**Kick-off memo: helical inline gear motor, foot-mounted**

Builders of conveyors and mixers ask us for a slow drive that they can bolt to a flat base plate and run day and night. We will develop a foot-mounted helical inline gear motor for them, motor included. Plan on 3,000 a year.

**Duty**
- Output 50 to 65 rpm, at least 1,100 Nm, in either direction, without pause.
- Supply 400 V, 50 Hz, three-phase.
- The usual chain sprocket has a 220 mm pitch circle, so its chain pulls with 10 kN at the middle of the shaft end.
- Bearing life (L10) 15,000 hours at unbroken full load.
- Dusty halls that are hosed down: IP55.

**What it must fit**
- Output shaft end 50 x 100 mm with a 14 x 9 x 90 key and an M16 end hole; its axis 180 mm above the base.
- Four M16 foot bolts, 215 mm apart across and 260 mm along, the first pair 40 mm behind the shaft's shoulder.
- Plants keep spare IEC 160 motors: face FT215 (spigot 180, four M12 on a 215 circle), shaft 42 x 110 with a 12 mm key. Such a motor must fit in place of ours, and the change must not need the oil drained.
- The motor's axis within 15 mm of the output axis. Nothing may reach below the soles, as the base plate runs on under the motor.

**Limits**
- Length 1,150 mm, width 370 mm, height 480 mm over everything.
- Mass 200 kg without oil, the limit of the builders' hoists.

**Cost**
- Works cost no more than 1,500 euros. Rivals are close on price, and nobody pays extra for quiet or precise gearing at this speed.

Materials, processes and suppliers are open. Please come back with a layout, the main sizes and an honest list of what is not met.

## Design

## What the duty asks for

1. **Power: 7.5 kW.** 1,100 Nm at 50 rpm is 5.8 kW at the shaft. Three meshes at about 98% each leave 94%, so the motor must give 6.1 kW. The next standard size is 7.5 kW.

2. **Six poles, 965 rpm.** A four-pole motor would need a ratio near 26 and run the first pinion at about 4.1 m/s. With six poles it runs at 2.7 m/s (26.9 mm radius), which suits plain, unground teeth. The motor gives 74 Nm.

3. **Ratio 17.5.** 53/26 x 55/26 x 65/16 = 17.52, so the output turns at 55 rpm. Torque is 74.2 x 17.52 x 0.98^3 = 1,224 Nm. The tooth forces grow from 2.8 to 5.5 to 14.8 kN.

## Folding the train under two nearly equal axes

4. **Three stages, not two.** Two stages would save a shaft. With the last stage at 4.06, the other would need 4.31, and its wheel would have a tip radius of about 81 mm on a shaft 95 mm above the soles. The oil room's floor is at 15 mm, so the wheel would touch it. Even the fastest ratio that still gives 1,100 Nm leaves only about 1 mm. Moving the shaft up and outward widens the casting. With three stages the largest low wheel has a radius of 59 mm.

5. **Two low shafts, side by side.** They lie 91 and 95 mm above the soles, right and left of the middle. Their wheels dip into the oil and throw it to the higher meshes. The motor's axis lies 10 mm below the output's.

6. **Opposed thrust.** All teeth have a 15 degree helix. Wheel and pinion on one shaft have the same hand, so their thrusts oppose. Shoulders, bearings and circlips take the rest in both directions.

## One casting for four axes

7. **A one-piece grey iron housing, sand cast.** A housing split at the shafts is easier to fill, but these axes lie at four heights and no single flat joint passes through them. In one piece, all seats are bored from the ends. An inner wall carries the rear output bearing, the rear third bearing and the front second bearing.

8. **Openings sized by what passes.** The output wheel is 171.5 mm across and 63 mm long, and drops through a 184 x 70 mm top opening. The second wheel and second shaft enter through a 226 mm rear opening, which the motor adapter closes.

## Changing the motor with the oil still in

9. **A hollow input shaft.** A pinion on the motor's own shaft would be shorter, but a spare motor would not fit. A coupling between two 110 mm shaft ends would move the motor back by about 200 mm, to over 1,220 mm in all. So the motor's shaft slides into a 42 mm bore in the pinion shaft.

10. **Large input bearings follow.** Over the keyway the hollow shaft keeps a wall of 5.7 mm inside 60 mm seats, hence two 6212 bearings. The seal sits on their gear side and keeps splashed oil from them. The adapter holds all of this and stays on the housing when the motor leaves, so the oil stays in. Two M6 jack screws in the adapter push it off.

## The shaft that carries the chain

11. **42CrMo4, with 55 and 40 mm bearing seats.** The weakest section is at the wheel's keyseat, which leaves 46 mm of the 52 mm seat. Counted as a plain 46 mm bar with the chain's full lever of 145 mm, which overstates the stress, it bears 1,450 Nm or 152 MPa. Torsion adds 64 MPa; together about 190 MPa. The bending alternates, so fatigue at the keyed press fit governs: 105 MPa on the full 52 mm seat, times a notch factor of about 3, is 315 MPa. Tempered 42CrMo4 bears about 380 MPa at this size.

12. **Wheels both pressed and keyed.** The output wheel's key alone would bear 47 kN on 40 x 4 mm, or 294 MPa. A 0.05 mm press fit shares the torque. A short pilot lets the key enter before the fit bites.

## Teeth at this price

13. **Case-hardened 20MnCr5, flanks not ground.** The cost limit decides this: it saves grinding six sets of teeth. Each tooth is thinned by 0.05 module to leave room for hardening distortion. The price is backlash and some noise, which the buyers accept.

## A light motor within the width

14. **Aluminium frame.** The 5 mm barrel weighs about 4 kg. A sand-cast iron one with 8 mm walls would weigh 18 kg, and iron fins would use up the rest of the mass limit. The stator is shrunk in by 0.3 mm; at 150 C the frame opens by about 0.7 mm.

15. **Terminal box on top.** Its lid reaches 258 mm from the motor's axis. On the side it would make the unit 423 mm wide; on top the height is 428 mm.

16. **Winding and cage.** There are 36 stator slots with 36 conductors each, every conductor two 1.12 mm wires: 9.3 A / 1.97 mm2 = 4.7 A/mm2. The cage has 44 deep bars, cast in A380.

## How each family is made at 3,000 a year

- **Housing, cover, adapter:** sand-cast iron, then machined. They need draft, stock on the faces and openings for the cores.
- **Wheels:** forged, turned, hobbed, hardened. The webs need draft.
- **Pinion shafts:** turned and hobbed from bar, hardened, seats ground. Undercuts let the grinding wheel reach the shoulders.
- **Frame, shields, box, lid:** die-cast A380 with even walls; the frame's fins, its prop and the boss of its eye lie along four slides.
- **Cores:** stamped 0.5 mm sheets. The cage is die-cast into its core.
- **Cowl:** drawn sheet with 8 mm slots. **Fan:** moulded PP.
- **Gaskets and liners:** die-cut. **Rating plates:** laser-cut.
- **Bought:** bearings, seals, caps, keys, circlips, shims, screws, plugs, breather, eye, gland.

## Order of assembly

1. Slide three cups into the inner wall.
2. Put in the third shaft from the front, with cup, shim and circlip.
3. Lower the output wheel through the top. Press the output shaft through it and the rear cone; add front cup, shim, circlip and seal.
4. Press the second wheel on from the rear.
5. Bring in the second shaft with its wheel; fit gasket and adapter. Gauge the end play through the front bores, then fit their caps.
6. Turn the input shaft into mesh; its 57.8 mm pinion passes the 60 mm seal.
7. Shrink the wound stator into the frame. Add flange shield, rotor, rear shield, fan, cowl, terminal box and lifting eye.
8. Slide the motor in and screw it on. Fit plugs and cover, then fill with 3.2 litres of oil.

## Check against the brief

- **Speed:** met, 55 rpm.
- **Torque:** motor and ratio give 1,224 Nm by calculation, but the teeth aren't yet shown to last at it. Tooth root stress in the last stage is estimated at 320 MPa before load factors; to be tested. Flank pressure there is about 1,100 MPa, also before them; case-hardened teeth bear some 1,500 MPa, so factors of 1.8 in all would use that up. The stage must be rated to ISO 6336, and made wider or larger if it fails.
- **Both directions, without pause:** the thrust paths work both ways; temperature rise to be tested.
- **Supply:** met, wound for 400 V in delta.
- **Chain pull of 10 kN:** met for the shaft's strength; see bearing life. At the full 1,224 Nm a 220 mm sprocket would pull 11.1 kN, so that torque needs one of 245 mm.
- **Bearing life of 15,000 hours:** met by calculation. With ordinary bearings the estimates are only 13,500 hours on the third shaft in one direction, and 12,000 on the output shaft with the chain pulling in its worst direction. Bearings larger across would need a larger housing, and a wider one at the output shaft's rear (35.25 mm instead of 25.25) would leave no wall before the second wheel. Instead all four bearings on these shafts come from a maker's high-capacity series in the same sizes, rated at least 15% higher: 104 and 99 kN on the output shaft, 76 kN on the third. The output shaft needs 7% and the third 3% ((15/12)^0.3 and (15/13.5)^0.3), and the rest covers the estimates. Lives grow by 1.15^(10/3) = 1.59, to 21,500 hours on the third shaft and 19,100 on the output shaft. The shortest is then the input shaft's front 6212, with about 17,000 hours (5.55 kN on a rating of 55.3 kN at 965 rpm). Once the maker is chosen, every life must be worked out again with his figures.
- **IP55:** to be tested.
- **Shaft end, shaft height, foot bolts:** met, 50 x 100 mm with an M16 hole, 180 mm, and 215 x 260 mm with the first pair 40 mm behind the shoulder. The key bears about 184 MPa in the customer's hub, so that hub must be steel.
- **Spare IEC 160 motor, oil left in:** met; the adapter and input shaft take the 180 mm spigot, the 215 mm circle and the 42 x 110 mm shaft, and the oil seal stays in place. The flange screws reach 26 mm into the motor, so a spare with shallower threads needs shorter ones.
- **Axes within 15 mm:** met, 10 mm.
- **Nothing below the soles:** met; the motor's prop clears their level by 2 mm and the cowl by 5 mm.
- **Size:** met, 1,025 x 330 x 428 mm.
- **Mass:** met, about 180 kg.
- **Cost:** not costed; it has to be worked out against the 1,500 euros before release. Unground teeth and the one-piece housing serve it.

Other trade-offs:
- The motor is the heavier end: the balance point lies about 110 mm behind the feet, and 200 mm behind the eye over the gear unit. On these alone the unit would tip onto its motor and hang askew. So a second eye stands on the motor, behind the terminal box, and a prop is cast under the motor, ending 2 mm short of the soles' level so as not to strain the bolted feet. Both eyes' rings stand lengthwise, as the slings pull. On two equal slings, no more than 45 degrees from upright, the unit hangs nearly level, and it stands unbolted; the frame's hold on both eye and prop has to be load-tested.
- The train does not lock itself; a load that can run back needs a brake. For sloping conveyors we must offer an IEC 160 brake motor; its holding torque, length and mass have to be worked out, as only 20 kg are left under the hoists' limit.
- The adapter is thick beside the second shaft's boss and may shrink there; the first casting is to be sectioned.
- Shield registers and some bearing seats need closer turning than usual.
- Cored aluminium lugs limit the shield screws to 25 Nm, and the brass terminal nuts take 3 Nm.

The model that follows has no brake motor yet, which holds up only sales for sloping conveyors. I am holding its release until the motor's eye and prop have passed their load test, the last stage is rated, the cost is known and the other tests above are passed.

design.py (build123d, millimetres) builds the pieces and their assembly, and ends with product, the parts list, where each made piece names the folder of its shop programs. Its other words: bodies: what moves as one, the first standing still; joins: how the copies of a body hold; joints: a tree, each at 0 in the pose drawn; couples: gears, screws, belts and cables; order: each copy with the way it comes from, and how far; show: about six seconds of the product at work; stands: false if it is held, hung or bolted down; mounted: what a wall, door or bench holds; yearly: how many are made in a year; spec: the ratings, loads, sizes and flows of such a product; harnesses: wires and cables with their ends, holds and runs, cut to length; fills: oil, gas, sand, potting or vacuum in a vessel, not drawn; tolerances: datums, sizes and fits that matter, by piece. Part 1 of 3:

FILE: design.py
"""Foot-mounted inline helical gear motor: 7.5 kW, three stages, ratio 17.5, 1200 Nm at 55 rpm."""
import math
from collections import namedtuple
from functools import cache

from build123d import *


GEAR_STEEL, DIE_METAL, GASKET_RUBBER, GASKET_FIBRE = "case-hardening steel 20MnCr5", "aluminium A380", "rubber NBR", "aramid paper"

# Gear train: module, pinion teeth, wheel teeth, and the shift of the pinion out and the wheel in
STAGE_1, STAGE_2, STAGE_3 = (2, 26, 53, 0), (2, 26, 55, 0), (2.5, 16, 65, 0.35)
HELIX, PRESSURE_ANGLE = 15, 20
THINNING = 0.05
OUTPUT_HEIGHT, MOTOR_HEIGHT, LAY_ANGLE = 180, 170, 164  # the second shaft lies at this angle from the motor's top
PRESS, SEAT, SHRINK = 0.05, 0.012, 0.3  # interference of a hub, of an inner ring (k6), and of the heated frame on the stator
PLAY, PILOT = 0.02, 0.03  # taken off a spigot, and off a length that a wheel or bearing slides over
MOUTH, LIP_RAMP = 1, 20  # chamfer of each seat's bore; angle at which a shaft enters a seal
BREAK = 0.5  # chamfer of the cut edges that a hand meets
GASKET, SQUEEZED, BOX_GASKET, BOX_SQUEEZED, FLANGE_GASKET, FLANGE_SQUEEZED = 1, 0.8, 2, 1.6, 0.5, 0.45
SHIM = 1  # picked at assembly: end play 0 to 0.05 between taper rollers, 0.2 between the input's ball bearings

# Taper roller bearings (ISO 355): bore, outside, width in all, of the cone, of the cup
TAPERS = {"30211": (55, 100, 22.75, 21, 18), "30308": (40, 90, 25.25, 23, 20), "32207": (35, 72, 24.25, 23, 19), "30205": (25, 52, 16.25, 15, 13)}
# Sealed ball bearings (ISO 15) and shaft seals (DIN 3760): bore, outside, width
BEARINGS = {**TAPERS, "6212": (60, 110, 22), "6209": (45, 85, 19), "6206": (30, 62, 16)}
BORES = {name: sizes[1] for name, sizes in BEARINGS.items()}  # H7: every outer ring slides in
OUTPUT_SEAL, INPUT_SEAL, FRONT_SEAL, REAR_SEAL = (60, 110, 12), (60, 80, 8), (45, 62, 8), (30, 47, 7)
GREASE_RING = (55.1, 97, 0.3)  # keeps the grease in the front output bearing and its seal: bore, outside, sheet
SHIM_BORES = {110: 90, 100: 80, 72: 56, 52: 42}  # DIN 988
# Circlips, DIN 472 and 471: groove diameter, groove width, thickness, lug, back
CIRCLIPS = {110: (114, 4.15, 4, 10.4, 9), 100: (103.5, 3.15, 3, 9.2, 8.4), 72: (75, 2.65, 2.5, 7.8, 6.4),
            32: (30.3, 1.6, 1.5, 5.2, 3.6), 28: (26.6, 1.6, 1.5, 4.7, 3.2)}
# Keys, DIN 6885 A: width, height, length, depth in the shaft, depth in the hub
OUTPUT_KEY, MOTOR_KEY = (14, 9, 90, 5.5, 3.8), (12, 8, 90, 5, 3.3)
WHEEL_KEY, HUB_KEY, SMALL_KEY, FAN_KEY = (16, 10, 56, 6, 4.3), (10, 8, 28, 5, 3.3), (8, 7, 22, 4, 3.3), (8, 7, 25, 4, 3.3)
# Threads: pitch, clearance hole, hexagon across flats
THREADS = {5: (0.8, 5.5, 8), 6: (1, 6.6, 10), 8: (1.25, 9, 13), 12: (1.75, 13.5, 18), 16: (2, 17.5, 24)}

# Stations along the gear unit; y = 0 at the toes of the feet
SHAFT_END_Y, SHOULDER_Y, SPIGOT_Y, NOSE_Y, PAD_Y, BROW_Y, WALL_Y = -118, -18, -2, 14, 40, 49, 56
PARTING_Y, STEP_Y, BACK_Y, ADAPTER_Y, MOTOR_Y = 153, 174, 262, 263, 358
ROOM_Y, WEB_Y, BOSS_Y, RING_Y = (67, 248), (149, 161), (141, 167), 238  # oil room, inner wall, its bosses, the rear opening's ring
OUTPUT_CONE_Y, THIRD_CONE_Y, SECOND_CONE_Y = (47, 136), (82, 137), (168, 231)  # backs of the cones; the cups lie outward of them
INPUT_PINION_Y, INPUT_SEAL_Y, INPUT_BEARING_Y, INPUT_END_Y = (201, 223), 246, (255, 319), 352
# Hub and rim are stations, from and to
Wheel = namedtuple("Wheel", "stage hand bore key hub_d hub rim web")
FIRST_WHEEL = Wheel(STAGE_1, -1, 30, SMALL_KEY, 46, (203, SECOND_CONE_Y[1]), (203, 221), 8)
SECOND_WHEEL = Wheel(STAGE_2, 1, 32, HUB_KEY, 50, (164, 198), (172, 196), 10)
OUTPUT_WHEEL = Wheel(STAGE_3, -1, 52, WHEEL_KEY, 80, (73, OUTPUT_CONE_Y[1]), (85, 135), 16)
RIM, LEAD_IN, FORGE_DRAFT, FORGE_STOCK = 12, 1.5, (7, 5), 1.5  # rim under the pitch circle; draft inside and outside

# Housing
SAND_DRAFT, SAND_STOCK, BLEND, EDGE = 1, 2.5, 5, 3
FOOT_X, FOOT_H, FOOT_L, FOOT_HOLES = 68, 39, 310, (215, 260, SHOULDER_Y + 40)  # holes across, along, the first pair's station
FOOT_R, FOOT_SWEEP = 10, 20  # a foot's inner edge, and its blend into the front wall
FLANK = [(147.5, 25), (115, 293)]  # arc of the front half's side at the parting
BULGE = [FLANK[0], (154, 80), (154, 140), (111, 307)]  # side of the rear half at the parting
BELLY_Z, BROW_Z, COVER_Z, ROOF_Z = 3, 223, 286, 303
FACET = [(112, 200, ROOF_Z), (72, BACK_Y, ROOF_Z), (120, BACK_Y, 265)]  # the roof's cut corners
SPIGOT_D, NOSE_D, OPENING_D = 147, 206, 226
THIRD_CAP, SECOND_CAP, NOTCH = (80, 8), (52, 7), 4  # diameter, width; room round a cap
PAD_WEB = [(-60, 155), (-88, 90), (-88, 30), (-70, 30), (-30, 60), (-30, 90),
           (22, 90), (22, 57), (52, 56), (64, 30), (88, 30), (66, 85), (66, 155)]  # ties the caps' bosses to the feet
FLOOR_Z, CEILING_Z, THROAT, THROAT_R = 15, 261, (184, 70, 106.5), 8  # oil room; top opening across, along, middle
PLUG, PLUG_SEAT, PLUG_BOSS = (22, 1.5, 14, 27, 4), 31, 39  # DIN 908 M22 x 1.5: thread, pitch, length, collar and its height
DRAIN, LEVEL = (0, WALL_Y + 2, 25), (138, 98, 104)  # middle of each plug's seat
LEVEL_SINK = (4.2, 3)  # countersink of the level plug's seat in the sloping wall: its start over the seat, its depth
EYE_Y, FEED_RIB = 219, 22
GEAR_PLATE, GEAR_PLATE_AT, MOTOR_PLATE = (76, 44, 66), (55, 200), (136, 66, 116)  # long, wide, pins apart
PLATE_T, PLATE_R, PLATE_HOLE = 1, 4, 3.4

# Cover
COVER, COVER_R, COVER_Y, COVER_T, PANEL_H, COVER_PITCH = (226, 110), 6, 106, 8, 18, (69, 90)
BREATHER_AT, BREATHER_BOSS, BREATHER_THREAD, SPOT_D, COVER_PARTING = (40, -2), (36, 22), (16, 1.5), 16, 7.5

# Adapter, for an IEC 160 B14 motor (face FT215): hole circle 215, spigot 180 j6 in H7, flange 250, holes 14.5, shaft 42 x 110
IEC_CIRCLE, IEC_SPIGOT, IEC_FLANGE, IEC_HOLE, IEC_SPIGOT_H, IEC_SHAFT = 215, 180, 250, 14.5, 4, (42, 110)
SPIGOT_BAND = [-0.014, 0.014]  # of the motor's spigot: j6, opened 0.003 downward to what the lathe holds
ADAPTER_D, ADAPTER_CIRCLE, ADAPTER_T, ADAPTER_SPIGOT_H, ADAPTER_HUB = 262, 244, 10, 7, 128
IEC_T, JACK_CIRCLE, SEAT_CUTTER, SEAT_CIRCLE, DOWEL = 14, 222, 100, 274, (8, 20)  # seats and dowel

# Motor
DIE_STOCK, DIE_DRAFT = 0.6, 1.5
FRAME_Y, FRAME_L, BARREL_R, RING_R, RING_L = 425, 365, 135, 138, 12
REGISTER_D, REGISTER_L = 264, 6
LUG_R, LUG_W, LUG_TIP, LUG_FLOOR, FRAME_LUG_L, SHIELD_LUG_L = 146, 30, 158, 6.5, 18, 23
FIN_FOOT, FIN_TIP, FIN_T, FIN_PITCH, FIN_START, FIN_SLOPE, FIN_R = 104, 152, 4.8, 15, 10, 14, 8
FIN_BREAKS = [(FIN_START, 64), (130, 202), (272, 345)]  # the outermost fins
RAIL_R, RAIL_PADS, PAD_R = 147, [(-3, 72), (106, 120), (134, 190), (280, 312)], 159
RAIL_W = 10
HOLD_Z, PROP, PROP_X, PROP_GAP = 265, (60, 9, 4), 2 * FIN_PITCH, 2  # station of the motor's eye and prop; the prop's two ribs end this far above the soles' level
PEDESTAL, PEDESTAL_Z, PEDESTAL_H, PEDESTAL_WALL, PEDESTAL_SCREWS = 137, 79, 166, 3.5, 108
BOARD_SCREWS, EARTH_AT, STRIP_AT, LEAD_WINDOW = 84, (44, 24), (-45, 21), (56, 64)
REAR_SHIELD_L, BEARING_DEPTH, SEAL_DEPTH, WAVE_H = 40, (14, 8), 4, 2.8  # depths under the front and rear shield's face
STATOR_D, STATOR_BORE, STACK_Y, STACK_L, AIR_GAP = 260, 180, 550, 180, 0.4  # six poles
SLOTS, SLOT, SLOT_R = 36, [(1.4, 91), (4, 92.2), (4, 93), (5.5, 112)], 3  # half widths and radii; the wedge fills it to the third
LINER, CUFF, COIL_END = 0.3, 6, (94, 122, 8, 55)  # the liners' film, and how far they stand out; radii, from, to
VOLTS, PHASE_AMPS, CONDUCTORS, STRANDS, WIRE = 400, 9.3, 36, 2, 1.12  # in delta; conductors in a slot
BARS, BAR, SKEW, END_RING, ROTOR_BORE = 44, [(1.2, 56), (3.3, 88.6)], 10, (50, 88, 7), 55  # deep bars, for 3.5 % slip
FAN_Y, FAN_D, FAN_HUB, FAN_BLADES, FAN_H, FAN_WALL, FAN_TAPER = 838, 270, (36, 30), 9, 46, 3, 0.3
FAN_CLIP_Y = FAN_Y + FAN_HUB[1] + 0.2  # leaves room for the moulded hub's length
FAN_GRIP = 0.04
COWL_Y, COWL_D, COWL_L, COWL_T, COWL_R, COWL_SCREW_Y, COWL_HOLE = 747, 327, 160, 1.2, 36, 757, 7
GRILLE_D, GRILLE_SLOT, GRILLE_PITCH = 250, (34, 8), (40, 13)
COWL_BREAK, ROLL_OVER = 0.3, 0.25  # chamfers of the rim; the slots are pierced from outside, so that their edges roll in

# Terminal box
BOX, BOX_CORNER, BOX_H, BOX_WALL, BOX_RIM, RIM_T, EAR_H = 176, 26, 74, 3.5, 188, 7, 17
BOX_WINDOW, LID_SCREWS, LID_T, LID_H, LID_WALL = (112, 18, 3), 170, 4, 15, 2.5
GLAND_D, GLAND_PITCH, GLAND_Z, GLAND_WALL = 40, 64, 35, (83.2, 88)  # M40 x 1.5 entries
BOARD, BOARD_H, STUD_PITCH, LINK = (72, 46), 14, 24, (12, 1)


def polar(radius, angle):
    return radius * math.cos(math.radians(angle)), radius * math.sin(math.radians(angle))


def pitch_r(module, teeth):
    return module * teeth / 2 / math.cos(math.radians(HELIX))


def tip_d(module, teeth, shift):
    return 2 * (pitch_r(module, teeth) + module * (1 + shift))


def root_d(module, teeth, shift):
    return tip_d(module, teeth, shift) - 4.5 * module


def pinion_d(stage):
    return tip_d(stage[0], stage[1], stage[3])


def centres(stage):
    return pitch_r(stage[0], stage[1] + stage[2])


def heading(start, end):
    """Angle of the way between two axes, from straight up toward +x."""
    return math.degrees(math.atan2(end.X - start.X, end.Z - start.Z))


def reach(start, distance, angle):
    up, across = polar(distance, angle)
    return start + Vector(across, 0, up)


# The four axes; the third closes the triangle of centre distances
OUTPUT, MOTOR = Vector(0, 0, OUTPUT_HEIGHT), Vector(0, 0, MOTOR_HEIGHT)
SECOND = reach(MOTOR, centres(STAGE_1), LAY_ANGLE)
SPAN = (SECOND - OUTPUT).length
SPREAD = math.degrees(math.acos((centres(STAGE_3) ** 2 + SPAN**2 - centres(STAGE_2) ** 2) / (2 * centres(STAGE_3) * SPAN)))
THIRD = reach(OUTPUT, centres(STAGE_3), heading(OUTPUT, SECOND) + SPREAD)

# Sizes that follow from the others
REAR_Y, SEAT_Z = ADAPTER_Y - FLANGE_SQUEEZED, COVER_Z - SQUEEZED  # the housing's faces under its gaskets
ADAPTER_L, SHIELD_L, FRAME_END_Y = MOTOR_Y - ADAPTER_Y, FRAME_Y - MOTOR_Y, FRAME_Y + FRAME_L
MOTOR_BEARING_Y = (MOTOR_Y + BEARING_DEPTH[0], FRAME_END_Y + REAR_SHIELD_L - BEARING_DEPTH[1] - WAVE_H - BEARINGS["6206"][2])
ROTOR_D = STATOR_BORE - 2 * AIR_GAP
BOX_Y, PEDESTAL_TOP = FRAME_Y + PEDESTAL_Z, MOTOR_HEIGHT + PEDESTAL_H
BOX_Z = PEDESTAL_TOP + BOX_SQUEEZED
LID_Z = BOX_Z + BOX_H + BOX_SQUEEZED
COVER_HOLES = [((k - 1.5) * COVER_PITCH[0], side * COVER_PITCH[1] / 2) for side in (-1, 1) for k in range(4)]
ADAPTER_ANGLES, DOWEL_ANGLE, IEC_ANGLES, JACK_ANGLES = [22.5 + 45 * k for k in range(8)], 270, [45, 135, 225, 315], [90, 270]
STUDS = [(k * STUD_PITCH, side * STUD_PITCH / 2) for side in (-1, 1) for k in (-1, 0, 1)]
QUARTERS, LINK_HOLES = [0, 90, 180, 270], [(-STUD_PITCH / 2, 0), (STUD_PITCH / 2, 0)]
PEDESTAL_OUTLINE = (PEDESTAL + 2, PEDESTAL + 2, 9)
LID_GASKET_OUTSIDE, LID_GASKET_INSIDE = (BOX_RIM - 4, BOX_RIM - 4, 7), (BOX - 2 * BOX_WALL, BOX_CORNER, 5)


def span(name, y, way=1):
    return y + way * BEARINGS[name][2]


def cone_end(name, y, way=1):
    return y + way * TAPERS[name][3]


def wheel_key(wheel):
    return wheel.key, wheel.bore, sum(wheel.hub) / 2


def wheel_seat(wheel, end):
    """The press seat, and behind it a pilot on which the key enters its keyway 3 before the fit bites."""
    key, d, middle = wheel_key(wheel)
    return [(d + PRESS, middle + (key[2] - key[0]) / 2 - 3), (d - PILOT, end)]


# Shafts: where each starts, then its steps as diameter and the station at which it ends
OUTPUT_STEPS = (SHAFT_END_Y, [(50, SHOULDER_Y), (OUTPUT_SEAL[0], 12), (65, cone_end("30211", OUTPUT_CONE_Y[0], -1)), (55 + SEAT, OUTPUT_WHEEL.hub[0] - 1),
                              *wheel_seat(OUTPUT_WHEEL, OUTPUT_CONE_Y[1] - 1), (40 + SEAT, cone_end("30308", OUTPUT_CONE_Y[1]))])
THIRD_STEPS = (cone_end("32207", THIRD_CONE_Y[0], -1), [(35 + SEAT, THIRD_CONE_Y[0]), (pinion_d(STAGE_3), THIRD_CONE_Y[1]), (35 + SEAT, SECOND_WHEEL.hub[0] - 1),
                                                        *wheel_seat(SECOND_WHEEL, SECOND_WHEEL.hub[1] + 4)])
SECOND_STEPS = (cone_end("30205", SECOND_CONE_Y[0], -1), [(25 + SEAT, SECOND_CONE_Y[0]), (34, SECOND_WHEEL.rim[0]), (pinion_d(STAGE_2), FIRST_WHEEL.hub[0]),
                                                          *wheel_seat(FIRST_WHEEL, SECOND_CONE_Y[1] - 1), (25 + SEAT, cone_end("30205", SECOND_CONE_Y[1]))])
INPUT_STEPS = (INPUT_PINION_Y[0], [(pinion_d(STAGE_1), INPUT_PINION_Y[1]), (47, INPUT_SEAL_Y - 6), (INPUT_SEAL[0] - PILOT, INPUT_BEARING_Y[0]),
                                   (60 + SEAT, span("6212", INPUT_BEARING_Y[0])), (71, INPUT_BEARING_Y[1]), (60 + SEAT, INPUT_END_Y)])
MOTOR_STEPS = (MOTOR_Y - IEC_SHAFT[1], [(IEC_SHAFT[0], MOTOR_Y), (45 + SEAT, span("6209", MOTOR_BEARING_Y[0])), (54, STACK_Y), (ROTOR_BORE + PRESS, STACK_Y + STACK_L),
                                        (38, MOTOR_BEARING_Y[1]), (30 + SEAT, FAN_Y), (28, FAN_Y + FAN_HUB[1] + 5)])
END_HOLE, END_SINK = (16, 36, 45), 19.6  # DIN 332 M16: thread, its depth, drilled depth; countersink
INPUT_BORE, INPUT_RELIEF = (42.06, 98), (51, 7)  # diameter (42 E7), depth
INPUT_KEYWAY = (MOTOR_KEY[0] + 0.1, *MOTOR_KEY[1:])  # 12 D10: the motor's key slides into it as hardened
OUTPUT_KEY_Y, MOTOR_KEY_Y, FAN_KEY_Y = (SHAFT_END_Y + SHOULDER_Y) / 2, MOTOR_Y - IEC_SHAFT[1] / 2, FAN_Y + FAN_HUB[1] / 2
OUTPUT_CUP_Y, THIRD_CUP_Y = span("30211", OUTPUT_CONE_Y[0], -1), span("32207", THIRD_CONE_Y[0], -1)  # backs of the front cups
SPACER_LONG = (55.1, 68, OUTPUT_WHEEL.hub[0] - OUTPUT_CONE_Y[0] - GREASE_RING[2])  # bore, outside, length
SPACER_SHORT = (35.1, 43, SECOND_WHEEL.hub[0] - cone_end("32207", THIRD_CONE_Y[1]))
LOW = (Align.CENTER, Align.CENTER, Align.MIN)


def along(axis, y, turn=0):
    """The place of a round piece: its z runs toward the motor, its x points up until it is turned."""
    return Plane((axis.X, y, axis.Z), (0, 0, 1), (0, 1, 0)).location * Rot(0, 0, turn)


def facing(axis, y, turn=0):
    """The same, with z toward the output."""
    return along(axis, y, turn) * Rot(180, 0, 0)


def turned(profile, rounds=()):
    """A body of revolution about z through (r, z) points; rounds are (index, radius)."""
    with BuildPart() as body:
        with BuildSketch(Plane.XZ) as section:
            Polygon(*profile, align=None)
            for index, radius in rounds:
                fillet(section.vertices().sort_by_distance(profile[index])[0], radius)
        revolve(axis=Axis.Z)
    return body.part


def drafted(outline, height, draft, place=Location(), edge=0):
    """An outline raised with draft, its top edge rounded."""
    with BuildPart() as body:
        extrude(outline.face(), amount=height, taper=draft)
        if edge:
            fillet(body.edges().group_by(Axis.Z)[-1], edge)
    return place * body.part


def rounded(length, width, radius):
    with BuildSketch() as outline:
        RectangleRounded(length, width, radius)
    return outline.sketch


def octagon(size, corner, radius):
    with BuildSketch() as outline:
        Rectangle(size, size)
        chamfer(outline.vertices(), corner)
        fillet(outline.vertices(), radius)
    return outline.sketch


def mirrored(points, radii):
    """A section that is alike left and right, from its right side upward, with a radius at each point."""
    with BuildSketch() as outline:
        Polygon(*points, *[(-x, z) for x, z in points[::-1]], align=None)
        for (x, z), radius in zip(points, radii):
            if radius:
                fillet([outline.vertices().sort_by_distance((side * x, z))[0] for side in (-1, 1)], radius)
    return outline.sketch


def rod(d, start, end):
    return turned([(0, start), (d / 2, start), (d / 2, end), (0, end)])


def ring(bore, outside, width):
    return turned([(bore / 2, 0), (outside / 2, 0), (outside / 2, width), (bore / 2, width)])


def seat_profile(d, mouth, end):
    """A bore (r, z) from its chamfered mouth inward."""
    return [(d / 2 + MOUTH, mouth), (d / 2, mouth + math.copysign(MOUTH, end - mouth)), (d / 2, end)]


def seat_bore(d, mouth, end):
    return turned([(0, mouth), *seat_profile(d, mouth, end), (0, end)])


def tapped(d, thread, depth):
    """A blind tapped hole down from z = 0, with the drill's point."""
    core = (d - THREADS[d][0]) / 2
    return turned([(0, 0), (d / 2, 0), (d / 2, -thread), (core, -thread), (core, -depth), (0, -depth - 0.36 * core)])


# ---------------------------------------------------------------- Gears and shafts

def twist(module, teeth, hand, length):
    return hand * math.degrees(length * math.tan(math.radians(HELIX)) / pitch_r(module, teeth))


def toothed(module, teeth, shift, hand, width):
    """A helical involute gear from z = 0, where a tooth stands on the x axis."""
    pressure = math.tan(math.radians(PRESSURE_ANGLE))
    alpha = math.atan(pressure / math.cos(math.radians(HELIX)))
    base, root, tip = pitch_r(module, teeth) * math.cos(alpha), root_d(module, teeth, shift) / 2, tip_d(module, teeth, shift) / 2
    at_base = (math.pi / 2 + 2 * shift * pressure - THINNING) / teeth + math.tan(alpha) - alpha
    radii = [root + (tip - root) * k / 6 for k in range(7)]
    flank = [(r, math.degrees(at_base - math.tan(a) + a)) for r in radii for a in [math.acos(min(base / r, 1))]]
    with BuildLine() as tooth:
        rising, falling = Spline(*[polar(r, -half) for r, half in flank]), Spline(*[polar(r, half) for r, half in flank[::-1]])
        ThreePointArc(rising @ 1, (tip, 0), falling @ 0)
        Line(falling @ 1, polar(root, 360 / teeth - flank[0][1]))
    section = Face(Wire([edge.rotate(Axis.Z, 360 * k / teeth) for k in range(teeth) for edge in tooth.edges()]))
    return Solid.extrude_linear_with_rotation(section, (0, 0, 0), (0, 0, width), twist(module, teeth, hand, width))


def shaft_profile(shaft, pinion=None, sealed=()):
    """Outline (r, z) of a stepped shaft, chamfered wherever a part is pushed on; a pinion keeps its corners, a seal's track has a ramp."""
    start, steps = shaft
    sizes, profile, z = [0, *[d for d, _ in steps], 0], [], 0
    for k, (d, y) in enumerate(steps):
        most, run = (2, 1 / math.tan(math.radians(LIP_RAMP))) if k in sealed else (k != pinion, 1)
        front, back = [min(max(round(d - sizes[n]), 0) / 5, most) for n in (k, k + 2)]
        profile += [(d / 2 - front, z), (d / 2, z + run * front), (d / 2, y - start - run * back), (d / 2 - back, y - start)]
        z = y - start
    return list(dict.fromkeys([(0, 0), *profile, (0, z)]))


def reliefs(shaft, seats):
    """Undercuts (diameter, from, to) at the shoulders of ground seats; a seat is its step, and the side of its shoulder."""
    start, steps = shaft
    ends = [start, *[y for _, y in steps]]
    return [(round(steps[k][0]) - 0.6, z - 2 * (side > 0), z + 2 * (side < 0)) for k, side in seats for z in [ends[k + (side > 0)] - start]]


def circlip_groove(shaft, size, y):
    return CIRCLIPS[size][0], y - shaft[0], y - shaft[0] + CIRCLIPS[size][1]


OUTPUT_GROOVES = reliefs(OUTPUT_STEPS, [(0, 1), (3, -1), (4, -1), (6, -1)])
THIRD_GROOVES = reliefs(THIRD_STEPS, [(0, 1), (2, -1), (3, -1)]) + [circlip_groove(THIRD_STEPS, 32, SECOND_WHEEL.hub[1])]
SECOND_GROOVES = reliefs(SECOND_STEPS, [(0, 1), (3, -1), (5, -1)])
INPUT_GROOVES = reliefs(INPUT_STEPS, [(3, 1), (5, -1)])
MOTOR_GROOVES = reliefs(MOTOR_STEPS, [(0, 1), (1, 1), (5, -1)]) + [circlip_groove(MOTOR_STEPS, 28, FAN_CLIP_Y)]
OUTPUT_KEYS = [(OUTPUT_KEY, 50, OUTPUT_KEY_Y), wheel_key(OUTPUT_WHEEL)]  # key, shaft diameter, station
THIRD_KEYS, SECOND_KEYS = [wheel_key(SECOND_WHEEL)], [wheel_key(FIRST_WHEEL)]
MOTOR_KEYS = [(MOTOR_KEY, IEC_SHAFT[0], MOTOR_KEY_Y), (FAN_KEY, 28, FAN_KEY_Y)]
INPUT_PINION, SECOND_PINION, THIRD_PINION = (0, STAGE_1, 1), (2, STAGE_2, -1), (1, STAGE_3, 1)  # step, stage, hand
OUTPUT_TRACKS, INPUT_TRACKS, MOTOR_TRACKS = [1], [2], [1, 5]  # the steps on which seals run


def keyseat(key, d, z):
    """The floor of a keyseat on a shaft's +x side."""
    return Plane((d / 2 - key[3], 0, z), (0, 0, 1), (1, 0, 0))


def stepped_shaft(shaft, grooves, keys, teeth=(None, None, 0), sealed=()):
    (start, steps), (pinion, stage, hand) = shaft, teeth
    with BuildPart() as part:
        add(turned(shaft_profile(shaft, pinion, sealed)))
        for d, front, back in grooves:
            add(Pos(0, 0, front) * ring(d, d + 8, back - front), mode=Mode.SUBTRACT)
        for key, d, y in keys:
            with BuildSketch(keyseat(key, d, y - start)):
                SlotOverall(key[2], key[0])
            extrude(amount=key[1], mode=Mode.SUBTRACT)
        if stage:
            front = steps[pinion - 1][1] if pinion else start
            with Locations((0, 0, front - start)):
                add(ring(root_d(*stage[:2], stage[3]) - 1, 60, steps[pinion][1] - front), mode=Mode.SUBTRACT)
                add(toothed(*stage[:2], stage[3], hand, steps[pinion][1] - front))
    return part.part


def make_output_shaft():
    with BuildPart() as shaft:
        add(stepped_shaft(OUTPUT_STEPS, OUTPUT_GROOVES, OUTPUT_KEYS, sealed=OUTPUT_TRACKS))
        add(tapped(*END_HOLE), rotation=(180, 0, 0), mode=Mode.SUBTRACT)
        Cone(END_SINK / 2, END_SINK / 2 - 3, 3, align=LOW, mode=Mode.SUBTRACT)
    return shaft.part


def make_third_pinion_shaft():
    return stepped_shaft(THIRD_STEPS, THIRD_GROOVES, THIRD_KEYS, THIRD_PINION)


def make_second_pinion_shaft():
    return stepped_shaft(SECOND_STEPS, SECOND_GROOVES, SECOND_KEYS, SECOND_PINION)


def keyed_outline(d, key):
    with BuildSketch() as outline:
        Circle(d / 2)
        Rectangle(d / 2 + key[4], key[0], align=(Align.MIN, Align.CENTER))
    return outline.sketch


def keyed_bore(d, key, start, end):
    return drafted(keyed_outline(d, key), end - start, 0, Pos(0, 0, start))


def make_input_shaft():
    end = INPUT_END_Y - INPUT_STEPS[0]
    floor = end - INPUT_BORE[1]
    with BuildPart() as shaft:
        add(stepped_shaft(INPUT_STEPS, INPUT_GROOVES, [], INPUT_PINION, INPUT_TRACKS))
        add(keyed_bore(INPUT_BORE[0], INPUT_KEYWAY, floor, end), mode=Mode.SUBTRACT)  # takes the IEC 42 x 110 shaft
        add(seat_bore(INPUT_BORE[0], end, floor), mode=Mode.SUBTRACT)
        add(rod(INPUT_RELIEF[0], floor - INPUT_RELIEF[1], floor), mode=Mode.SUBTRACT)  # run-out for the slotting tool
    return shaft.part


def make_motor_shaft():
    return stepped_shaft(MOTOR_STEPS, MOTOR_GROOVES, MOTOR_KEYS, sealed=MOTOR_TRACKS)


def wheel_forging(wheel):
    """Hub, web and rim as they leave the die; z = 0 at the hub's finished front face."""
    (module, _, teeth, shift), _, _, _, hub, (start, end), (front, back), web = wheel
    stock, middle = FORGE_STOCK, (front + back) / 2 - start
    slope, outer_slope = [math.tan(math.radians(angle)) for angle in FORGE_DRAFT]
    outer, inner = tip_d(module, teeth, -shift) / 2 + stock, pitch_r(module, teeth) - RIM
    sides = []
    for way, hub_face, rim_face in ((-1, -stock, front - start - stock), (1, end - start + stock, back - start + stock)):
        floor = middle + way * web / 2
        sides.append([(0, hub_face), (hub / 2, hub_face), (hub / 2 + slope * abs(hub_face - floor), floor),
                      (inner - slope * abs(rim_face - floor), floor), (inner, rim_face), (outer, rim_face)])
    profile = [*sides[0], (outer + outer_slope * (back - front + 2 * stock) / 2, middle), *sides[1][::-1]]
    return turned(profile, [(k, 4) for k in (2, 3, 9, 10)] + [(k, 2) for k in (1, 4, 5, 7, 8, 11)])


def gear_wheel(wheel):
    (module, _, teeth, shift), hand, bore, key, hub, (start, end), (front, back), _ = wheel
    length, rim, between = end - start, root_d(module, teeth, -shift) - 2, hub / 2 + 15
    with BuildPart() as part:
        add(wheel_forging(wheel))
        add(turned([(0, 0), (between, 0), (between + 2, front - start), (rim / 2 + 0.5, front - start), (rim / 2 + 0.5, back - start),
                    (between + 2, back - start), (between, length), (0, length)]), mode=Mode.INTERSECT)
        add(keyed_bore(bore, key, 0, length), mode=Mode.SUBTRACT)
        Cone(bore / 2 + LEAD_IN, bore / 2 - LEAD_IN, 2 * LEAD_IN, align=LOW, mode=Mode.SUBTRACT)
        add(Pos(0, 0, front - start) * (toothed(module, teeth, -shift, hand, back - front) - rod(rim, 0, back - front)))
    return part.part


def make_first_wheel():
    return gear_wheel(FIRST_WHEEL)


def make_second_wheel():
    return gear_wheel(SECOND_WHEEL)


def make_output_wheel():
    return gear_wheel(OUTPUT_WHEEL)


def make_output_spacer():
    return ring(*SPACER_LONG)


def make_pinion_spacer():
    return ring(*SPACER_SHORT)


def meshed(wheel, wheel_axis, wheel_turn, pinion_axis, pinion_y):
    """The turn at which a pinion, whose teeth start at pinion_y, stands in mesh with its wheel."""
    (module, small, large, _), hand, front = wheel.stage, wheel.hand, wheel.rim[0]
    way = heading(wheel_axis, pinion_axis)
    past_tooth = (way - wheel_turn) * large / 360
    return (way + 180 - (0.5 - past_tooth) * 360 / small - twist(module, small, -hand, front - pinion_y) + 180 / small) % (360 / small) - 180 / small


THIRD_TURN = meshed(OUTPUT_WHEEL, OUTPUT, 0, THIRD, THIRD_CONE_Y[0])
SECOND_TURN = meshed(SECOND_WHEEL, THIRD, THIRD_TURN, SECOND, SECOND_WHEEL.rim[0])
MOTOR_TURN = meshed(FIRST_WHEEL, SECOND, SECOND_TURN, MOTOR, INPUT_PINION_Y[0])


# ---------------------------------------------------------------- Housing, cover and adapter

def forward(y):
    """Sections (x, z) that are raised toward the output."""
    return Plane.XZ.offset(-y).location


def rearward(y):
    return Plane((0, y, 0), (-1, 0, 0), (0, 1, 0)).location


def housing_skin():
    """The sides, which draw both ways along the shafts from the parting."""
    with BuildSketch() as front:
        with BuildLine():
            Polyline((0, -10), (FLANK[0][0], -10), FLANK[0])
            TangentArc(*FLANK, tangent=(0, 1))
            Line(FLANK[1], (0, FLANK[1][1]))
            mirror(about=Plane.YZ)
        make_face()
    rear = mirrored([(BULGE[0][0], -10), *BULGE], [0, 0, 120, 160, 0])
    with BuildPart() as skin:
        add(drafted(front.sketch, PARTING_Y, SAND_DRAFT, forward(PARTING_Y)))
        add(drafted(rear, 8, 50, forward(PARTING_Y)))
        add(drafted(rear, FOOT_L - PARTING_Y, SAND_DRAFT, rearward(PARTING_Y)))
    return skin.part


def cap_pad():
    """The bosses of the two caps, blended into the front wall."""
    with BuildSketch() as outline:
        for axis, (d, _) in ((THIRD, THIRD_CAP), (SECOND, SECOND_CAP)):
            with Locations((axis.X, axis.Z)):
                Circle(d / 2 + 11)
        Polygon(*PAD_WEB, align=None)
        fillet(outline.vertices().filter_by(lambda corner: 35 < corner.Y < 105), 9)
    with BuildPart() as pad:
        add(drafted(outline.sketch, ROOM_Y[0] - PAD_Y, 4, forward(ROOM_Y[0]), 2))
        with Locations((0, WALL_Y, 15)):
            Box(250, ROOM_Y[0] - WALL_Y, 150, align=(Align.CENTER, Align.MIN, Align.MIN))
        fillet(pad.edges(Select.NEW).group_by(Axis.Y)[0], BLEND)
    return pad.part


def foot_sweeps():
    """The blends of the feet's inner sides into the front wall."""
    with BuildPart() as sweeps:
        with BuildSketch(Plane.XY.offset(BELLY_Z + 2.5)):
            with Locations((0, WALL_Y - FOOT_SWEEP)):
                Rectangle(2 * (FOOT_X + FOOT_R + 2), FOOT_SWEEP + FOOT_R + 2, align=(Align.CENTER, Align.MIN))
            with Locations((0, 0.5)):
                RectangleRounded(2 * FOOT_X, 2 * WALL_Y, FOOT_SWEEP, mode=Mode.SUBTRACT)
        extrude(amount=FOOT_H - BELLY_Z - 2.5)
        fillet(sweeps.edges().group_by(Axis.Z)[-1].filter_by(GeomType.CIRCLE), FOOT_R)
    return sweeps.part


@cache
def housing_outside():
    """The pattern's shape."""
    slope, wide = math.tan(math.radians(SAND_DRAFT)), BULGE[1][0] + 15
    spread, face, nose = PARTING_Y * slope, SPIGOT_Y - SAND_STOCK, NOSE_Y - SAND_STOCK
    walls = [(WALL_Y, BELLY_Z + slope * (PARTING_Y - WALL_Y)), (PARTING_Y, BELLY_Z), (BACK_Y, BELLY_Z + slope * (BACK_Y - PARTING_Y)),
             (BACK_Y, ROOF_Z + 10), (BROW_Y, ROOF_Z + 10), (BROW_Y, BROW_Z + 2), (WALL_Y, BROW_Z - 4)]
    with BuildSketch() as foot:
        with Locations((FOOT_X - spread, -SAND_STOCK - spread)):
            Rectangle(wide - FOOT_X, FOOT_H + SAND_STOCK + 2 * spread, align=Align.MIN)
        fillet(foot.vertices().group_by(Axis.Y)[-1].sort_by(Axis.X)[0], 10)
    feet = [drafted(foot.sketch, PARTING_Y, SAND_DRAFT, forward(PARTING_Y)), drafted(foot.sketch, FOOT_L - PARTING_Y, SAND_DRAFT, rearward(PARTING_Y))]
    with BuildPart() as body:
        with BuildSketch(Plane.YZ) as side:
            Polygon(*walls, align=None)
            fillet([side.vertices().sort_by_distance(corner)[0] for corner in walls[-2:]], BLEND + 1)
        extrude(amount=wide, both=True)
        add([*feet, *[half.mirror(Plane.YZ) for half in feet]])
        on_walls = body.edges().filter_by(lambda edge: round(edge.center().Y, 3) in (WALL_Y, BACK_Y))
        fillet(on_walls.filter_by(lambda edge: 10 < edge.center().Z < FOOT_H + 5 and abs(edge.center().X) < FLANK[0][0]), BLEND + 1)
        add(housing_skin(), mode=Mode.INTERSECT)
        on_walls = body.edges().filter_by(lambda edge: round(edge.center().Y, 3) in (WALL_Y, BACK_Y))
        fillet(on_walls.filter_by(lambda edge: edge.center().Z > 100 and abs(edge.center().X) > FLANK[1][0]), EDGE)
        fillet([edge for end in (0, -1) for edge in body.edges().group_by(Axis.Y)[end] if edge.center().Z > 0], EDGE - 0.5)
        for side in (-1, 1):
            a, b, c = [Vector(side * x, y, z) for x, y, z in FACET]
            split(bisect_by=Plane(a, z_dir=(b - a).cross(c - a) * side), keep=Keep.TOP)
        add([cap_pad(), foot_sweeps()])
        add(DRAIN_PLACE * turned([(0, 0), (PLUG_BOSS / 2, 0), (PLUG_BOSS / 2 - 0.5, 5.5), (0, 5.5)], [(2, 2)]))
        add(along(OUTPUT, 0) * turned([(0, face), (SPIGOT_D / 2 + 2, face), (SPIGOT_D / 2 + 3, nose), (NOSE_D / 2 - 0.5, nose), (NOSE_D / 2 + 1, WALL_Y),
                                       (NOSE_D / 2 + 7, WALL_Y + 0.2), (NOSE_D / 2 + 7, WALL_Y + 2), (0, WALL_Y + 2)], [(4, BLEND)]))
        add(along(MOTOR, 0) * turned([(0, BACK_Y - 1), (ADAPTER_D / 2 + 2, BACK_Y - 1), (ADAPTER_D / 2 + 1, BACK_Y + SAND_STOCK), (0, BACK_Y + SAND_STOCK)]))
    return body.part


def chamber(section, start, end):
    with BuildPart() as room:
        extrude(forward(end) * section, amount=end - start)
        fillet(room.edges().group_by(Axis.Y)[0] + room.edges().group_by(Axis.Y)[-1], BLEND)
    return room.part


@cache
def housing_room():
    """The core's shape: the oil room, less the inner wall and the bosses"""
    with BuildPart() as room:
        add(chamber(mirrored([(137, FLOOR_Z), (137, 50), (129, 165), (110, CEILING_Z)], [24, 100, 200, 12]), ROOM_Y[0], WEB_Y[0]))
        add(chamber(mirrored([(137, FLOOR_Z), (144, 85), (144, 135), (110, CEILING_Z)], [24, 100, 100, 12]), WEB_Y[1], ROOM_Y[1]))
        add(chamber(mirrored([(104, 238), (100, CEILING_Z), (62, ROOF_Z - 12)], [8, 12, 12]), STEP_Y + 10, ROOM_Y[1]))
        add(along(MOTOR, RING_Y) * ring(OPENING_D - 10, ADAPTER_D + 4, BACK_Y - RING_Y), mode=Mode.SUBTRACT)  # keeps the adapter's threads blind
        with BuildSketch(forward(WEB_Y[1] + BLEND)):  # windows for air and oil
            for x, z, width, height in ((0, 250, 130, 18), (90, 95, 50, 130), (-94, 205, 40, 60), (0, FLOOR_Z + 12, 70, 24)):
                with Locations((x, z)):
                    RectangleRounded(width, height, 8)
        extrude(amount=WEB_Y[1] - WEB_Y[0] + 2 * BLEND)
        with BuildSketch(forward(BOSS_Y[1])) as bosses:
            for axis, name in ((OUTPUT, "30308"), (THIRD, "32207"), (SECOND, "30205")):
                with Locations((axis.X, axis.Z)):
                    Circle(BORES[name] / 2 + 10)
            make_hull()
        extrude(amount=BOSS_Y[1] - BOSS_Y[0], mode=Mode.SUBTRACT)
        fillet(room.edges(Select.NEW), EDGE)
        add(along(OUTPUT, 0) * turned([(0, 48), (60, 48), (70, ROOM_Y[0]), (0, ROOM_Y[0])]))  # behind the front bearing
        add(along(THIRD, 0) * rod(THIRD_CAP[0] + 14, PAD_Y, THIRD_CONE_Y[0] - 4), mode=Mode.SUBTRACT)
        add(along(Vector(*DRAIN), 0) * rod(PLUG_BOSS, WALL_Y, DRAIN[1] + PLUG[2]), mode=Mode.SUBTRACT)
        add(Pos(*LEVEL) * Rot(0, 90, 0) * rod(PLUG_BOSS, -PLUG[2], 0), mode=Mode.SUBTRACT)
        with Locations((0, EYE_Y, ROOF_Z)):  # the eye's boss, and the rib that feeds it from the ring
            add(rod(30, -38, 0), mode=Mode.SUBTRACT)
            Box(FEED_RIB, ROOM_Y[1] - EYE_Y, FEED_RIB, align=(Align.CENTER, Align.MIN, Align.MAX), mode=Mode.SUBTRACT)
        with BuildSketch(Plane.XY.offset(240)):
            with Locations((0, THROAT[2])):
                RectangleRounded(*THROAT[:2], THROAT_R)
        extrude(amount=FLANK[1][1] - 240)
        add(along(MOTOR, 0) * rod(OPENING_D - 2 * SAND_STOCK, RING_Y, BACK_Y + SAND_STOCK))
        add(along(OUTPUT, 0) * rod(BORES["30211"] - 2 * SAND_STOCK, SPIGOT_Y - SAND_STOCK, ROOM_Y[0]))
        add(along(OUTPUT, 0) * rod(78, ROOM_Y[0], BOSS_Y[1]))
        add(along(THIRD, 0) * rod(57, PAD_Y, BOSS_Y[1]))
    return room.part


# Bores: axis, diameter, mouth, end; the front seats are chamfered, the inner ones take a sliding cup by its round corner
CAP_Y = PAD_Y + 1
CLEARINGS = [(THIRD, THIRD_CAP[0] + 2 * NOTCH, SPIGOT_Y, CAP_Y), (SECOND, SECOND_CAP[0] + 2 * NOTCH, SPIGOT_Y, CAP_Y),
             (THIRD, 62, CAP_Y, BOSS_Y[1] + 3), (SECOND, 44, CAP_Y, BOSS_Y[1])]
FRONT_SEATS = [(OUTPUT, OUTPUT_SEAL[1], SPIGOT_Y, SPIGOT_Y + OUTPUT_SEAL[2]), (OUTPUT, BORES["30211"], SPIGOT_Y + OUTPUT_SEAL[2], ROOM_Y[0]),
               (THIRD, THIRD_CAP[0], CAP_Y, CAP_Y + THIRD_CAP[1]), (THIRD, BORES["32207"], CAP_Y + THIRD_CAP[1], THIRD_CONE_Y[0]),
               (SECOND, SECOND_CAP[0], CAP_Y, CAP_Y + SECOND_CAP[1])]
INNER_SEATS = [(OUTPUT, BORES["30308"], BOSS_Y[0], span("30308", OUTPUT_CONE_Y[1])), (THIRD, BORES["32207"], BOSS_Y[0], span("32207", THIRD_CONE_Y[1])),
               (MOTOR, OPENING_D, REAR_Y, RING_Y - 3), (SECOND, BORES["30205"], BOSS_Y[1], span("30205", SECOND_CONE_Y[0], -1))]
HOUSING_GROOVES = [(OUTPUT, 100, OUTPUT_CUP_Y - SHIM), (THIRD, 72, THIRD_CUP_Y - SHIM)]  # axis, circlip, its rear face
FOOT_PLACES = [(side * FOOT_HOLES[0] / 2, FOOT_HOLES[2] + k * FOOT_HOLES[1]) for side in (-1, 1) for k in (0, 1)]
GEAR_PINS = [(GEAR_PLATE_AT[0] + side * GEAR_PLATE[2] / 2, GEAR_PLATE_AT[1]) for side in (-1, 1)]
COVER_TAP, ADAPTER_TAP, EYE_TAP, PIN_DEPTH, DOWEL_DEPTH = (8, 16, 20), (8, 15, 19), (12, 24, 29), 8, 11  # thread, its depth, drilled depth
DRAIN_PLACE, LEVEL_PLACE = Pos(*DRAIN) * Rot(90, 0, 0), Pos(*LEVEL) * Rot(0, 90, 0)


def on_adapter(angle):
    return reach(MOTOR, ADAPTER_CIRCLE / 2, LAY_ANGLE + angle)


def bored_housing():
    with BuildPart() as housing:
        add(housing_outside())
        add(housing_room(), mode=Mode.SUBTRACT)
        with BuildSketch(Plane.YZ):  # soles, spigot face, cover seat and roof
            Polygon((SPIGOT_Y, 0), (FOOT_L, 0), (FOOT_L, ROOF_Z), (STEP_Y, ROOF_Z), (STEP_Y, SEAT_Z), (SPIGOT_Y, SEAT_Z), align=None)
        extrude(amount=FOOT_L, both=True, mode=Mode.INTERSECT)
        add(along(OUTPUT, SPIGOT_Y) * ring(SPIGOT_D, NOSE_D + 10, NOSE_Y - SPIGOT_Y), mode=Mode.SUBTRACT)
        add(along(MOTOR, 0) * rod(ADAPTER_D + 10, REAR_Y, BACK_Y + 2 * SAND_STOCK), mode=Mode.SUBTRACT)
        add([along(axis, 0, 180) * rod(*sizes) for axis, *sizes in CLEARINGS + INNER_SEATS], mode=Mode.SUBTRACT)
        add([along(axis, 0) * seat_bore(*sizes) for axis, *sizes in FRONT_SEATS], mode=Mode.SUBTRACT)
        add([facing(axis, y) * rod(CIRCLIPS[size][0], 0, CIRCLIPS[size][1]) for axis, size, y in HOUSING_GROOVES], mode=Mode.SUBTRACT)
        add([Pos(x, y) * rod(THREADS[16][1], 0, FOOT_H + 5) for x, y in FOOT_PLACES], mode=Mode.SUBTRACT)
        add([Pos(x, COVER_Y + y, SEAT_Z) * tapped(*COVER_TAP) for x, y in COVER_HOLES], mode=Mode.SUBTRACT)
        add([along(on_adapter(angle), REAR_Y) * tapped(*ADAPTER_TAP) for angle in ADAPTER_ANGLES], mode=Mode.SUBTRACT)
        add(along(on_adapter(DOWEL_ANGLE), REAR_Y) * rod(DOWEL[0], -DOWEL_DEPTH, 0), mode=Mode.SUBTRACT)
        add(Pos(0, EYE_Y, ROOF_Z) * tapped(*EYE_TAP), mode=Mode.SUBTRACT)
        add([Pos(x, y, ROOF_Z) * rod(3, -PIN_DEPTH, 0) for x, y in GEAR_PINS], mode=Mode.SUBTRACT)
        for place in (DRAIN_PLACE, LEVEL_PLACE):
            add([place * rod(PLUG_SEAT, 0, 12), place * rod(PLUG[0], -PLUG[2] - 4, 0)], mode=Mode.SUBTRACT)
    return housing.part


def front_rims(housing):
    """The rims of spigot and nose, of the notches round the caps, and of the drain's seat."""
    sizes = [SPIGOT_D, NOSE_D - 1, THIRD_CAP[0] + 2 * NOTCH, SECOND_CAP[0] + 2 * NOTCH, PLUG_SEAT]
    arcs = housing.edges().filter_by(GeomType.CIRCLE).filter_by(lambda arc: round(2 * arc.radius) in sizes and arc.center().Y < WALL_Y)
    return [arc for arc in arcs for y in [round(arc.center().Y)] if y != CAP_Y and (round(2 * arc.radius), y) != (SPIGOT_D, NOSE_Y)]


def hole_rims(housing):
    """The upper rims of the feet's holes."""
    return [housing.edges().filter_by(GeomType.ELLIPSE).sort_by_distance((x, y, FOOT_H))[0] for x, y in FOOT_PLACES]


def step_corners(housing):
    """The two upright edges of the roof's step."""
    return housing.edges().filter_by(lambda edge: round(edge.center().Y) == STEP_Y and SEAT_Z + 1 < edge.center().Z < ROOF_Z - 1)


def level_rims(housing, *levels):
    """The square sides of the milled levels, each with its way outward; the foot of the roof's step is none."""
    for face in housing.faces().filter_by(Plane.XY).filter_by(lambda face: round(face.center().Z, 1) in levels):
        for edge in face.outer_wire().edges():
            out = (edge % 0.5).cross(Vector(0, 0, 1))
            if edge.length > BLEND and abs(out.X * out.Y) < 0.1 and edge.distance_to((0, STEP_Y, SEAT_Z)) > BREAK:
                yield edge, out * math.copysign(1, out.dot(edge @ 0.5 - face.center()))


def make_housing():
    with BuildPart() as housing:
        add(bored_housing())
        chamfer(front_rims(housing.part), BREAK)
        chamfer(housing.edges().group_by(Axis.Z)[0], BREAK)  # the soles and their holes
        chamfer([*hole_rims(housing.part), *step_corners(housing.part)], BREAK)
        with Locations(LEVEL_PLACE * Pos(0, 0, LEVEL_SINK[0])):
            Cone(PLUG_SEAT / 2, PLUG_SEAT / 2 + LEVEL_SINK[1], LEVEL_SINK[1], align=LOW, mode=Mode.SUBTRACT)
        for edge, out in level_rims(housing.part, SEAT_Z, ROOF_Z):
            with Locations(Plane(edge @ 0.5 - out * BREAK, edge % 0.5, out + Vector(0, 0, 1))):
                Box(edge.length, 8 * BREAK, 4 * BREAK, align=LOW, mode=Mode.SUBTRACT)
    return housing.part


def cover_casting():
    with BuildSketch() as panel:
        Rectangle(COVER[0] - 10, COVER[1] - 10)
        with Locations(*[(x, y * 1.25) for x, y in COVER_HOLES]):  # a bay for each screw
            Rectangle(26, 46, mode=Mode.SUBTRACT)
        fillet(panel.vertices(), 7)
    with BuildPart() as cover:
        add(drafted(rounded(*COVER, COVER_R), COVER_PARTING + SAND_STOCK, 2, Pos(0, 0, COVER_PARTING) * Rot(180, 0, 0)))
        add(drafted(rounded(*COVER, COVER_R), COVER_T + 1.5 - COVER_PARTING, 2, Pos(0, 0, COVER_PARTING), 1.5))
        add(drafted(panel.sketch, PANEL_H - COVER_T, 10, Pos(0, 0, COVER_T), 3))
        fillet(cover.edges(Select.NEW), 2)
        with Locations((*BREATHER_AT, PANEL_H - 1)):
            Cone(BREATHER_BOSS[0] / 2 + 1, BREATHER_BOSS[0] / 2 - 1, BREATHER_BOSS[1] - PANEL_H + 3, align=LOW)
        fillet(cover.edges(Select.NEW), 2)
        add(drafted(rounded(THROAT[0], THROAT[1] - 18, 10), COVER_PARTING + SAND_STOCK - 0.5, 10, Pos(0, 0, -SAND_STOCK), 4), mode=Mode.SUBTRACT)
    return cover.part


def make_cover():
    with BuildPart() as cover:
        add(cover_casting())
        Box(*[2 * size for size in COVER], BREATHER_BOSS[1], align=LOW, mode=Mode.INTERSECT)
        with Locations(*[(x, y, COVER_T + 2) for x, y in COVER_HOLES]):
            CounterBoreHole(THREADS[8][1] / 2, SPOT_D / 2, 2)
        with Locations((*BREATHER_AT, BREATHER_BOSS[1])):
            Hole(BREATHER_THREAD[0] / 2)
    return cover.part


def flat_piece(outline, holes, thickness):
    """Cut from sheet: holes are (diameter, places)."""
    with BuildPart() as piece:
        with BuildSketch():
            add(outline)
            for d, places in holes:
                with Locations(*places):
                    Circle(d / 2, mode=Mode.SUBTRACT)
        extrude(amount=thickness)
    return piece.part


def make_cover_gasket():
    return flat_piece(rounded(*COVER, COVER_R) - rounded(*THROAT[:2], THROAT_R), [(THREADS[8][1], COVER_HOLES)], GASKET)


ADAPTER_HOLES = [polar(ADAPTER_CIRCLE / 2, angle) for angle in ADAPTER_ANGLES]
DOWEL_AT, LAY_AT = polar(ADAPTER_CIRCLE / 2, DOWEL_ANGLE), (centres(STAGE_1), 0)
IEC_HOLES = [polar(IEC_CIRCLE / 2, angle - LAY_ANGLE) for angle in IEC_ANGLES]
BOLT_SEATS = [polar(SEAT_CIRCLE / 2, angle - LAY_ANGLE) for angle in IEC_ANGLES]
JACK_HOLES = [polar(JACK_CIRCLE / 2, angle - LAY_ANGLE) for angle in JACK_ANGLES]
BOSS_FACE, LAY_FLOOR = SECOND_CONE_Y[1] + 2 - ADAPTER_Y, span("30205", SECOND_CONE_Y[1]) + SHIM - ADAPTER_Y
INPUT_CLIP_Y = span("6212", INPUT_BEARING_Y[1]) + SHIM
SEAL_FLOOR, BEARING_FLOOR, RECESS_FLOOR = INPUT_SEAL_Y - ADAPTER_Y, INPUT_BEARING_Y[0] - ADAPTER_Y, ADAPTER_L - IEC_SPIGOT_H - 1

# The adapter's seats, from the motor's side: diameter, mouth, end; the oil reaches the seal through the throat
ADAPTER_SEATS = [(IEC_SPIGOT, ADAPTER_L, RECESS_FLOOR), (BORES["6212"], RECESS_FLOOR, BEARING_FLOOR), (INPUT_SEAL[1], BEARING_FLOOR, SEAL_FLOOR)]
ADAPTER_THROAT = 74
ADAPTER_FRONT = [(OPENING_D / 2 - 0.5, BOSS_FACE), (OPENING_D / 2 - 0.5, -ADAPTER_SPIGOT_H - 2),
                 ((OPENING_D - PLAY) / 2, -ADAPTER_SPIGOT_H), ((OPENING_D - PLAY) / 2, 0), (ADAPTER_D / 2 - BREAK, 0), (ADAPTER_D / 2, BREAK)]
ADAPTER_REAR = [(IEC_FLANGE / 2, ADAPTER_L - 1), (IEC_FLANGE / 2 - 1, ADAPTER_L)]
SCREW_SEAT_D, LAY_RELIEF, ADAPTER_WAIST = ADAPTER_CIRCLE - 20, (44, 2), (ADAPTER_T + 2, ADAPTER_L - IEC_T - 2)
# The chamfers that face the waist, each from its face to its rim: the flange, the step inside the screws, the motor flange with its screws' seats
WAIST_CHAMFERS = [[(d / 2 - abs(rim - face), face), (d / 2, rim)] for d, face, rim in (
    (ADAPTER_D, ADAPTER_T, ADAPTER_T - BREAK), (SCREW_SEAT_D, ADAPTER_WAIST[0], ADAPTER_WAIST[0] - BREAK), (IEC_FLANGE, ADAPTER_WAIST[1], ADAPTER_L - IEC_T + BREAK))]


def make_adapter_gasket():
    with BuildSketch() as outline:
        Circle(ADAPTER_D / 2)
        Circle(OPENING_D / 2 + 0.5, mode=Mode.SUBTRACT)
    return flat_piece(outline.sketch, [(THREADS[8][1], [*ADAPTER_HOLES, DOWEL_AT])], FLANGE_GASKET)


def adapter_casting():
    """It draws along its axis, and a ring core forms the waist; x points at the second pinion shaft."""
    s, front, (low, neck) = SAND_STOCK, -ADAPTER_SPIGOT_H - SAND_STOCK, ADAPTER_WAIST
    with BuildSketch() as boss:
        SlotCenterPoint((LAY_AT[0] / 2, 0), LAY_AT, 66)
    with BuildPart() as adapter:
        add(turned([(0, BOSS_FACE - s), (46, BOSS_FACE - s), (ADAPTER_HUB / 2 - 0.5, BEARING_FLOOR - 6), (ADAPTER_HUB / 2, 2),
                    (OPENING_D / 2 - 9, 2), (OPENING_D / 2 - 8, front),
                    (OPENING_D / 2 + s - 0.5, front), (OPENING_D / 2 + s, -s), (ADAPTER_D / 2 + s - 0.5, -s),
                    (ADAPTER_D / 2 + s, low), (ADAPTER_HUB / 2, low), (ADAPTER_HUB / 2, neck), (IEC_FLANGE / 2 + s, neck),
                    (IEC_FLANGE / 2 + s - 0.5, ADAPTER_L + s), (0, ADAPTER_L + s)], [(2, 6), (3, 4), (4, 3), (7, 2), (10, 8), (11, 8)]))
        add(drafted(boss.sketch, 2 - BOSS_FACE + s, 1.5, Pos(0, 0, 2) * Rot(180, 0, 0)))
        with BuildSketch(Plane.XZ):
            Polygon((40, low), (100, low), (100, neck - 30), (IEC_FLANGE / 2 - 4, neck), (40, neck), align=None)
        rib = extrude(amount=3.5, both=True, mode=Mode.PRIVATE)
        with PolarLocations(0, 4):
            add(rib)
        fillet(adapter.edges(Select.NEW).filter_by(lambda edge: edge.length > 10), 2)
    return adapter.part
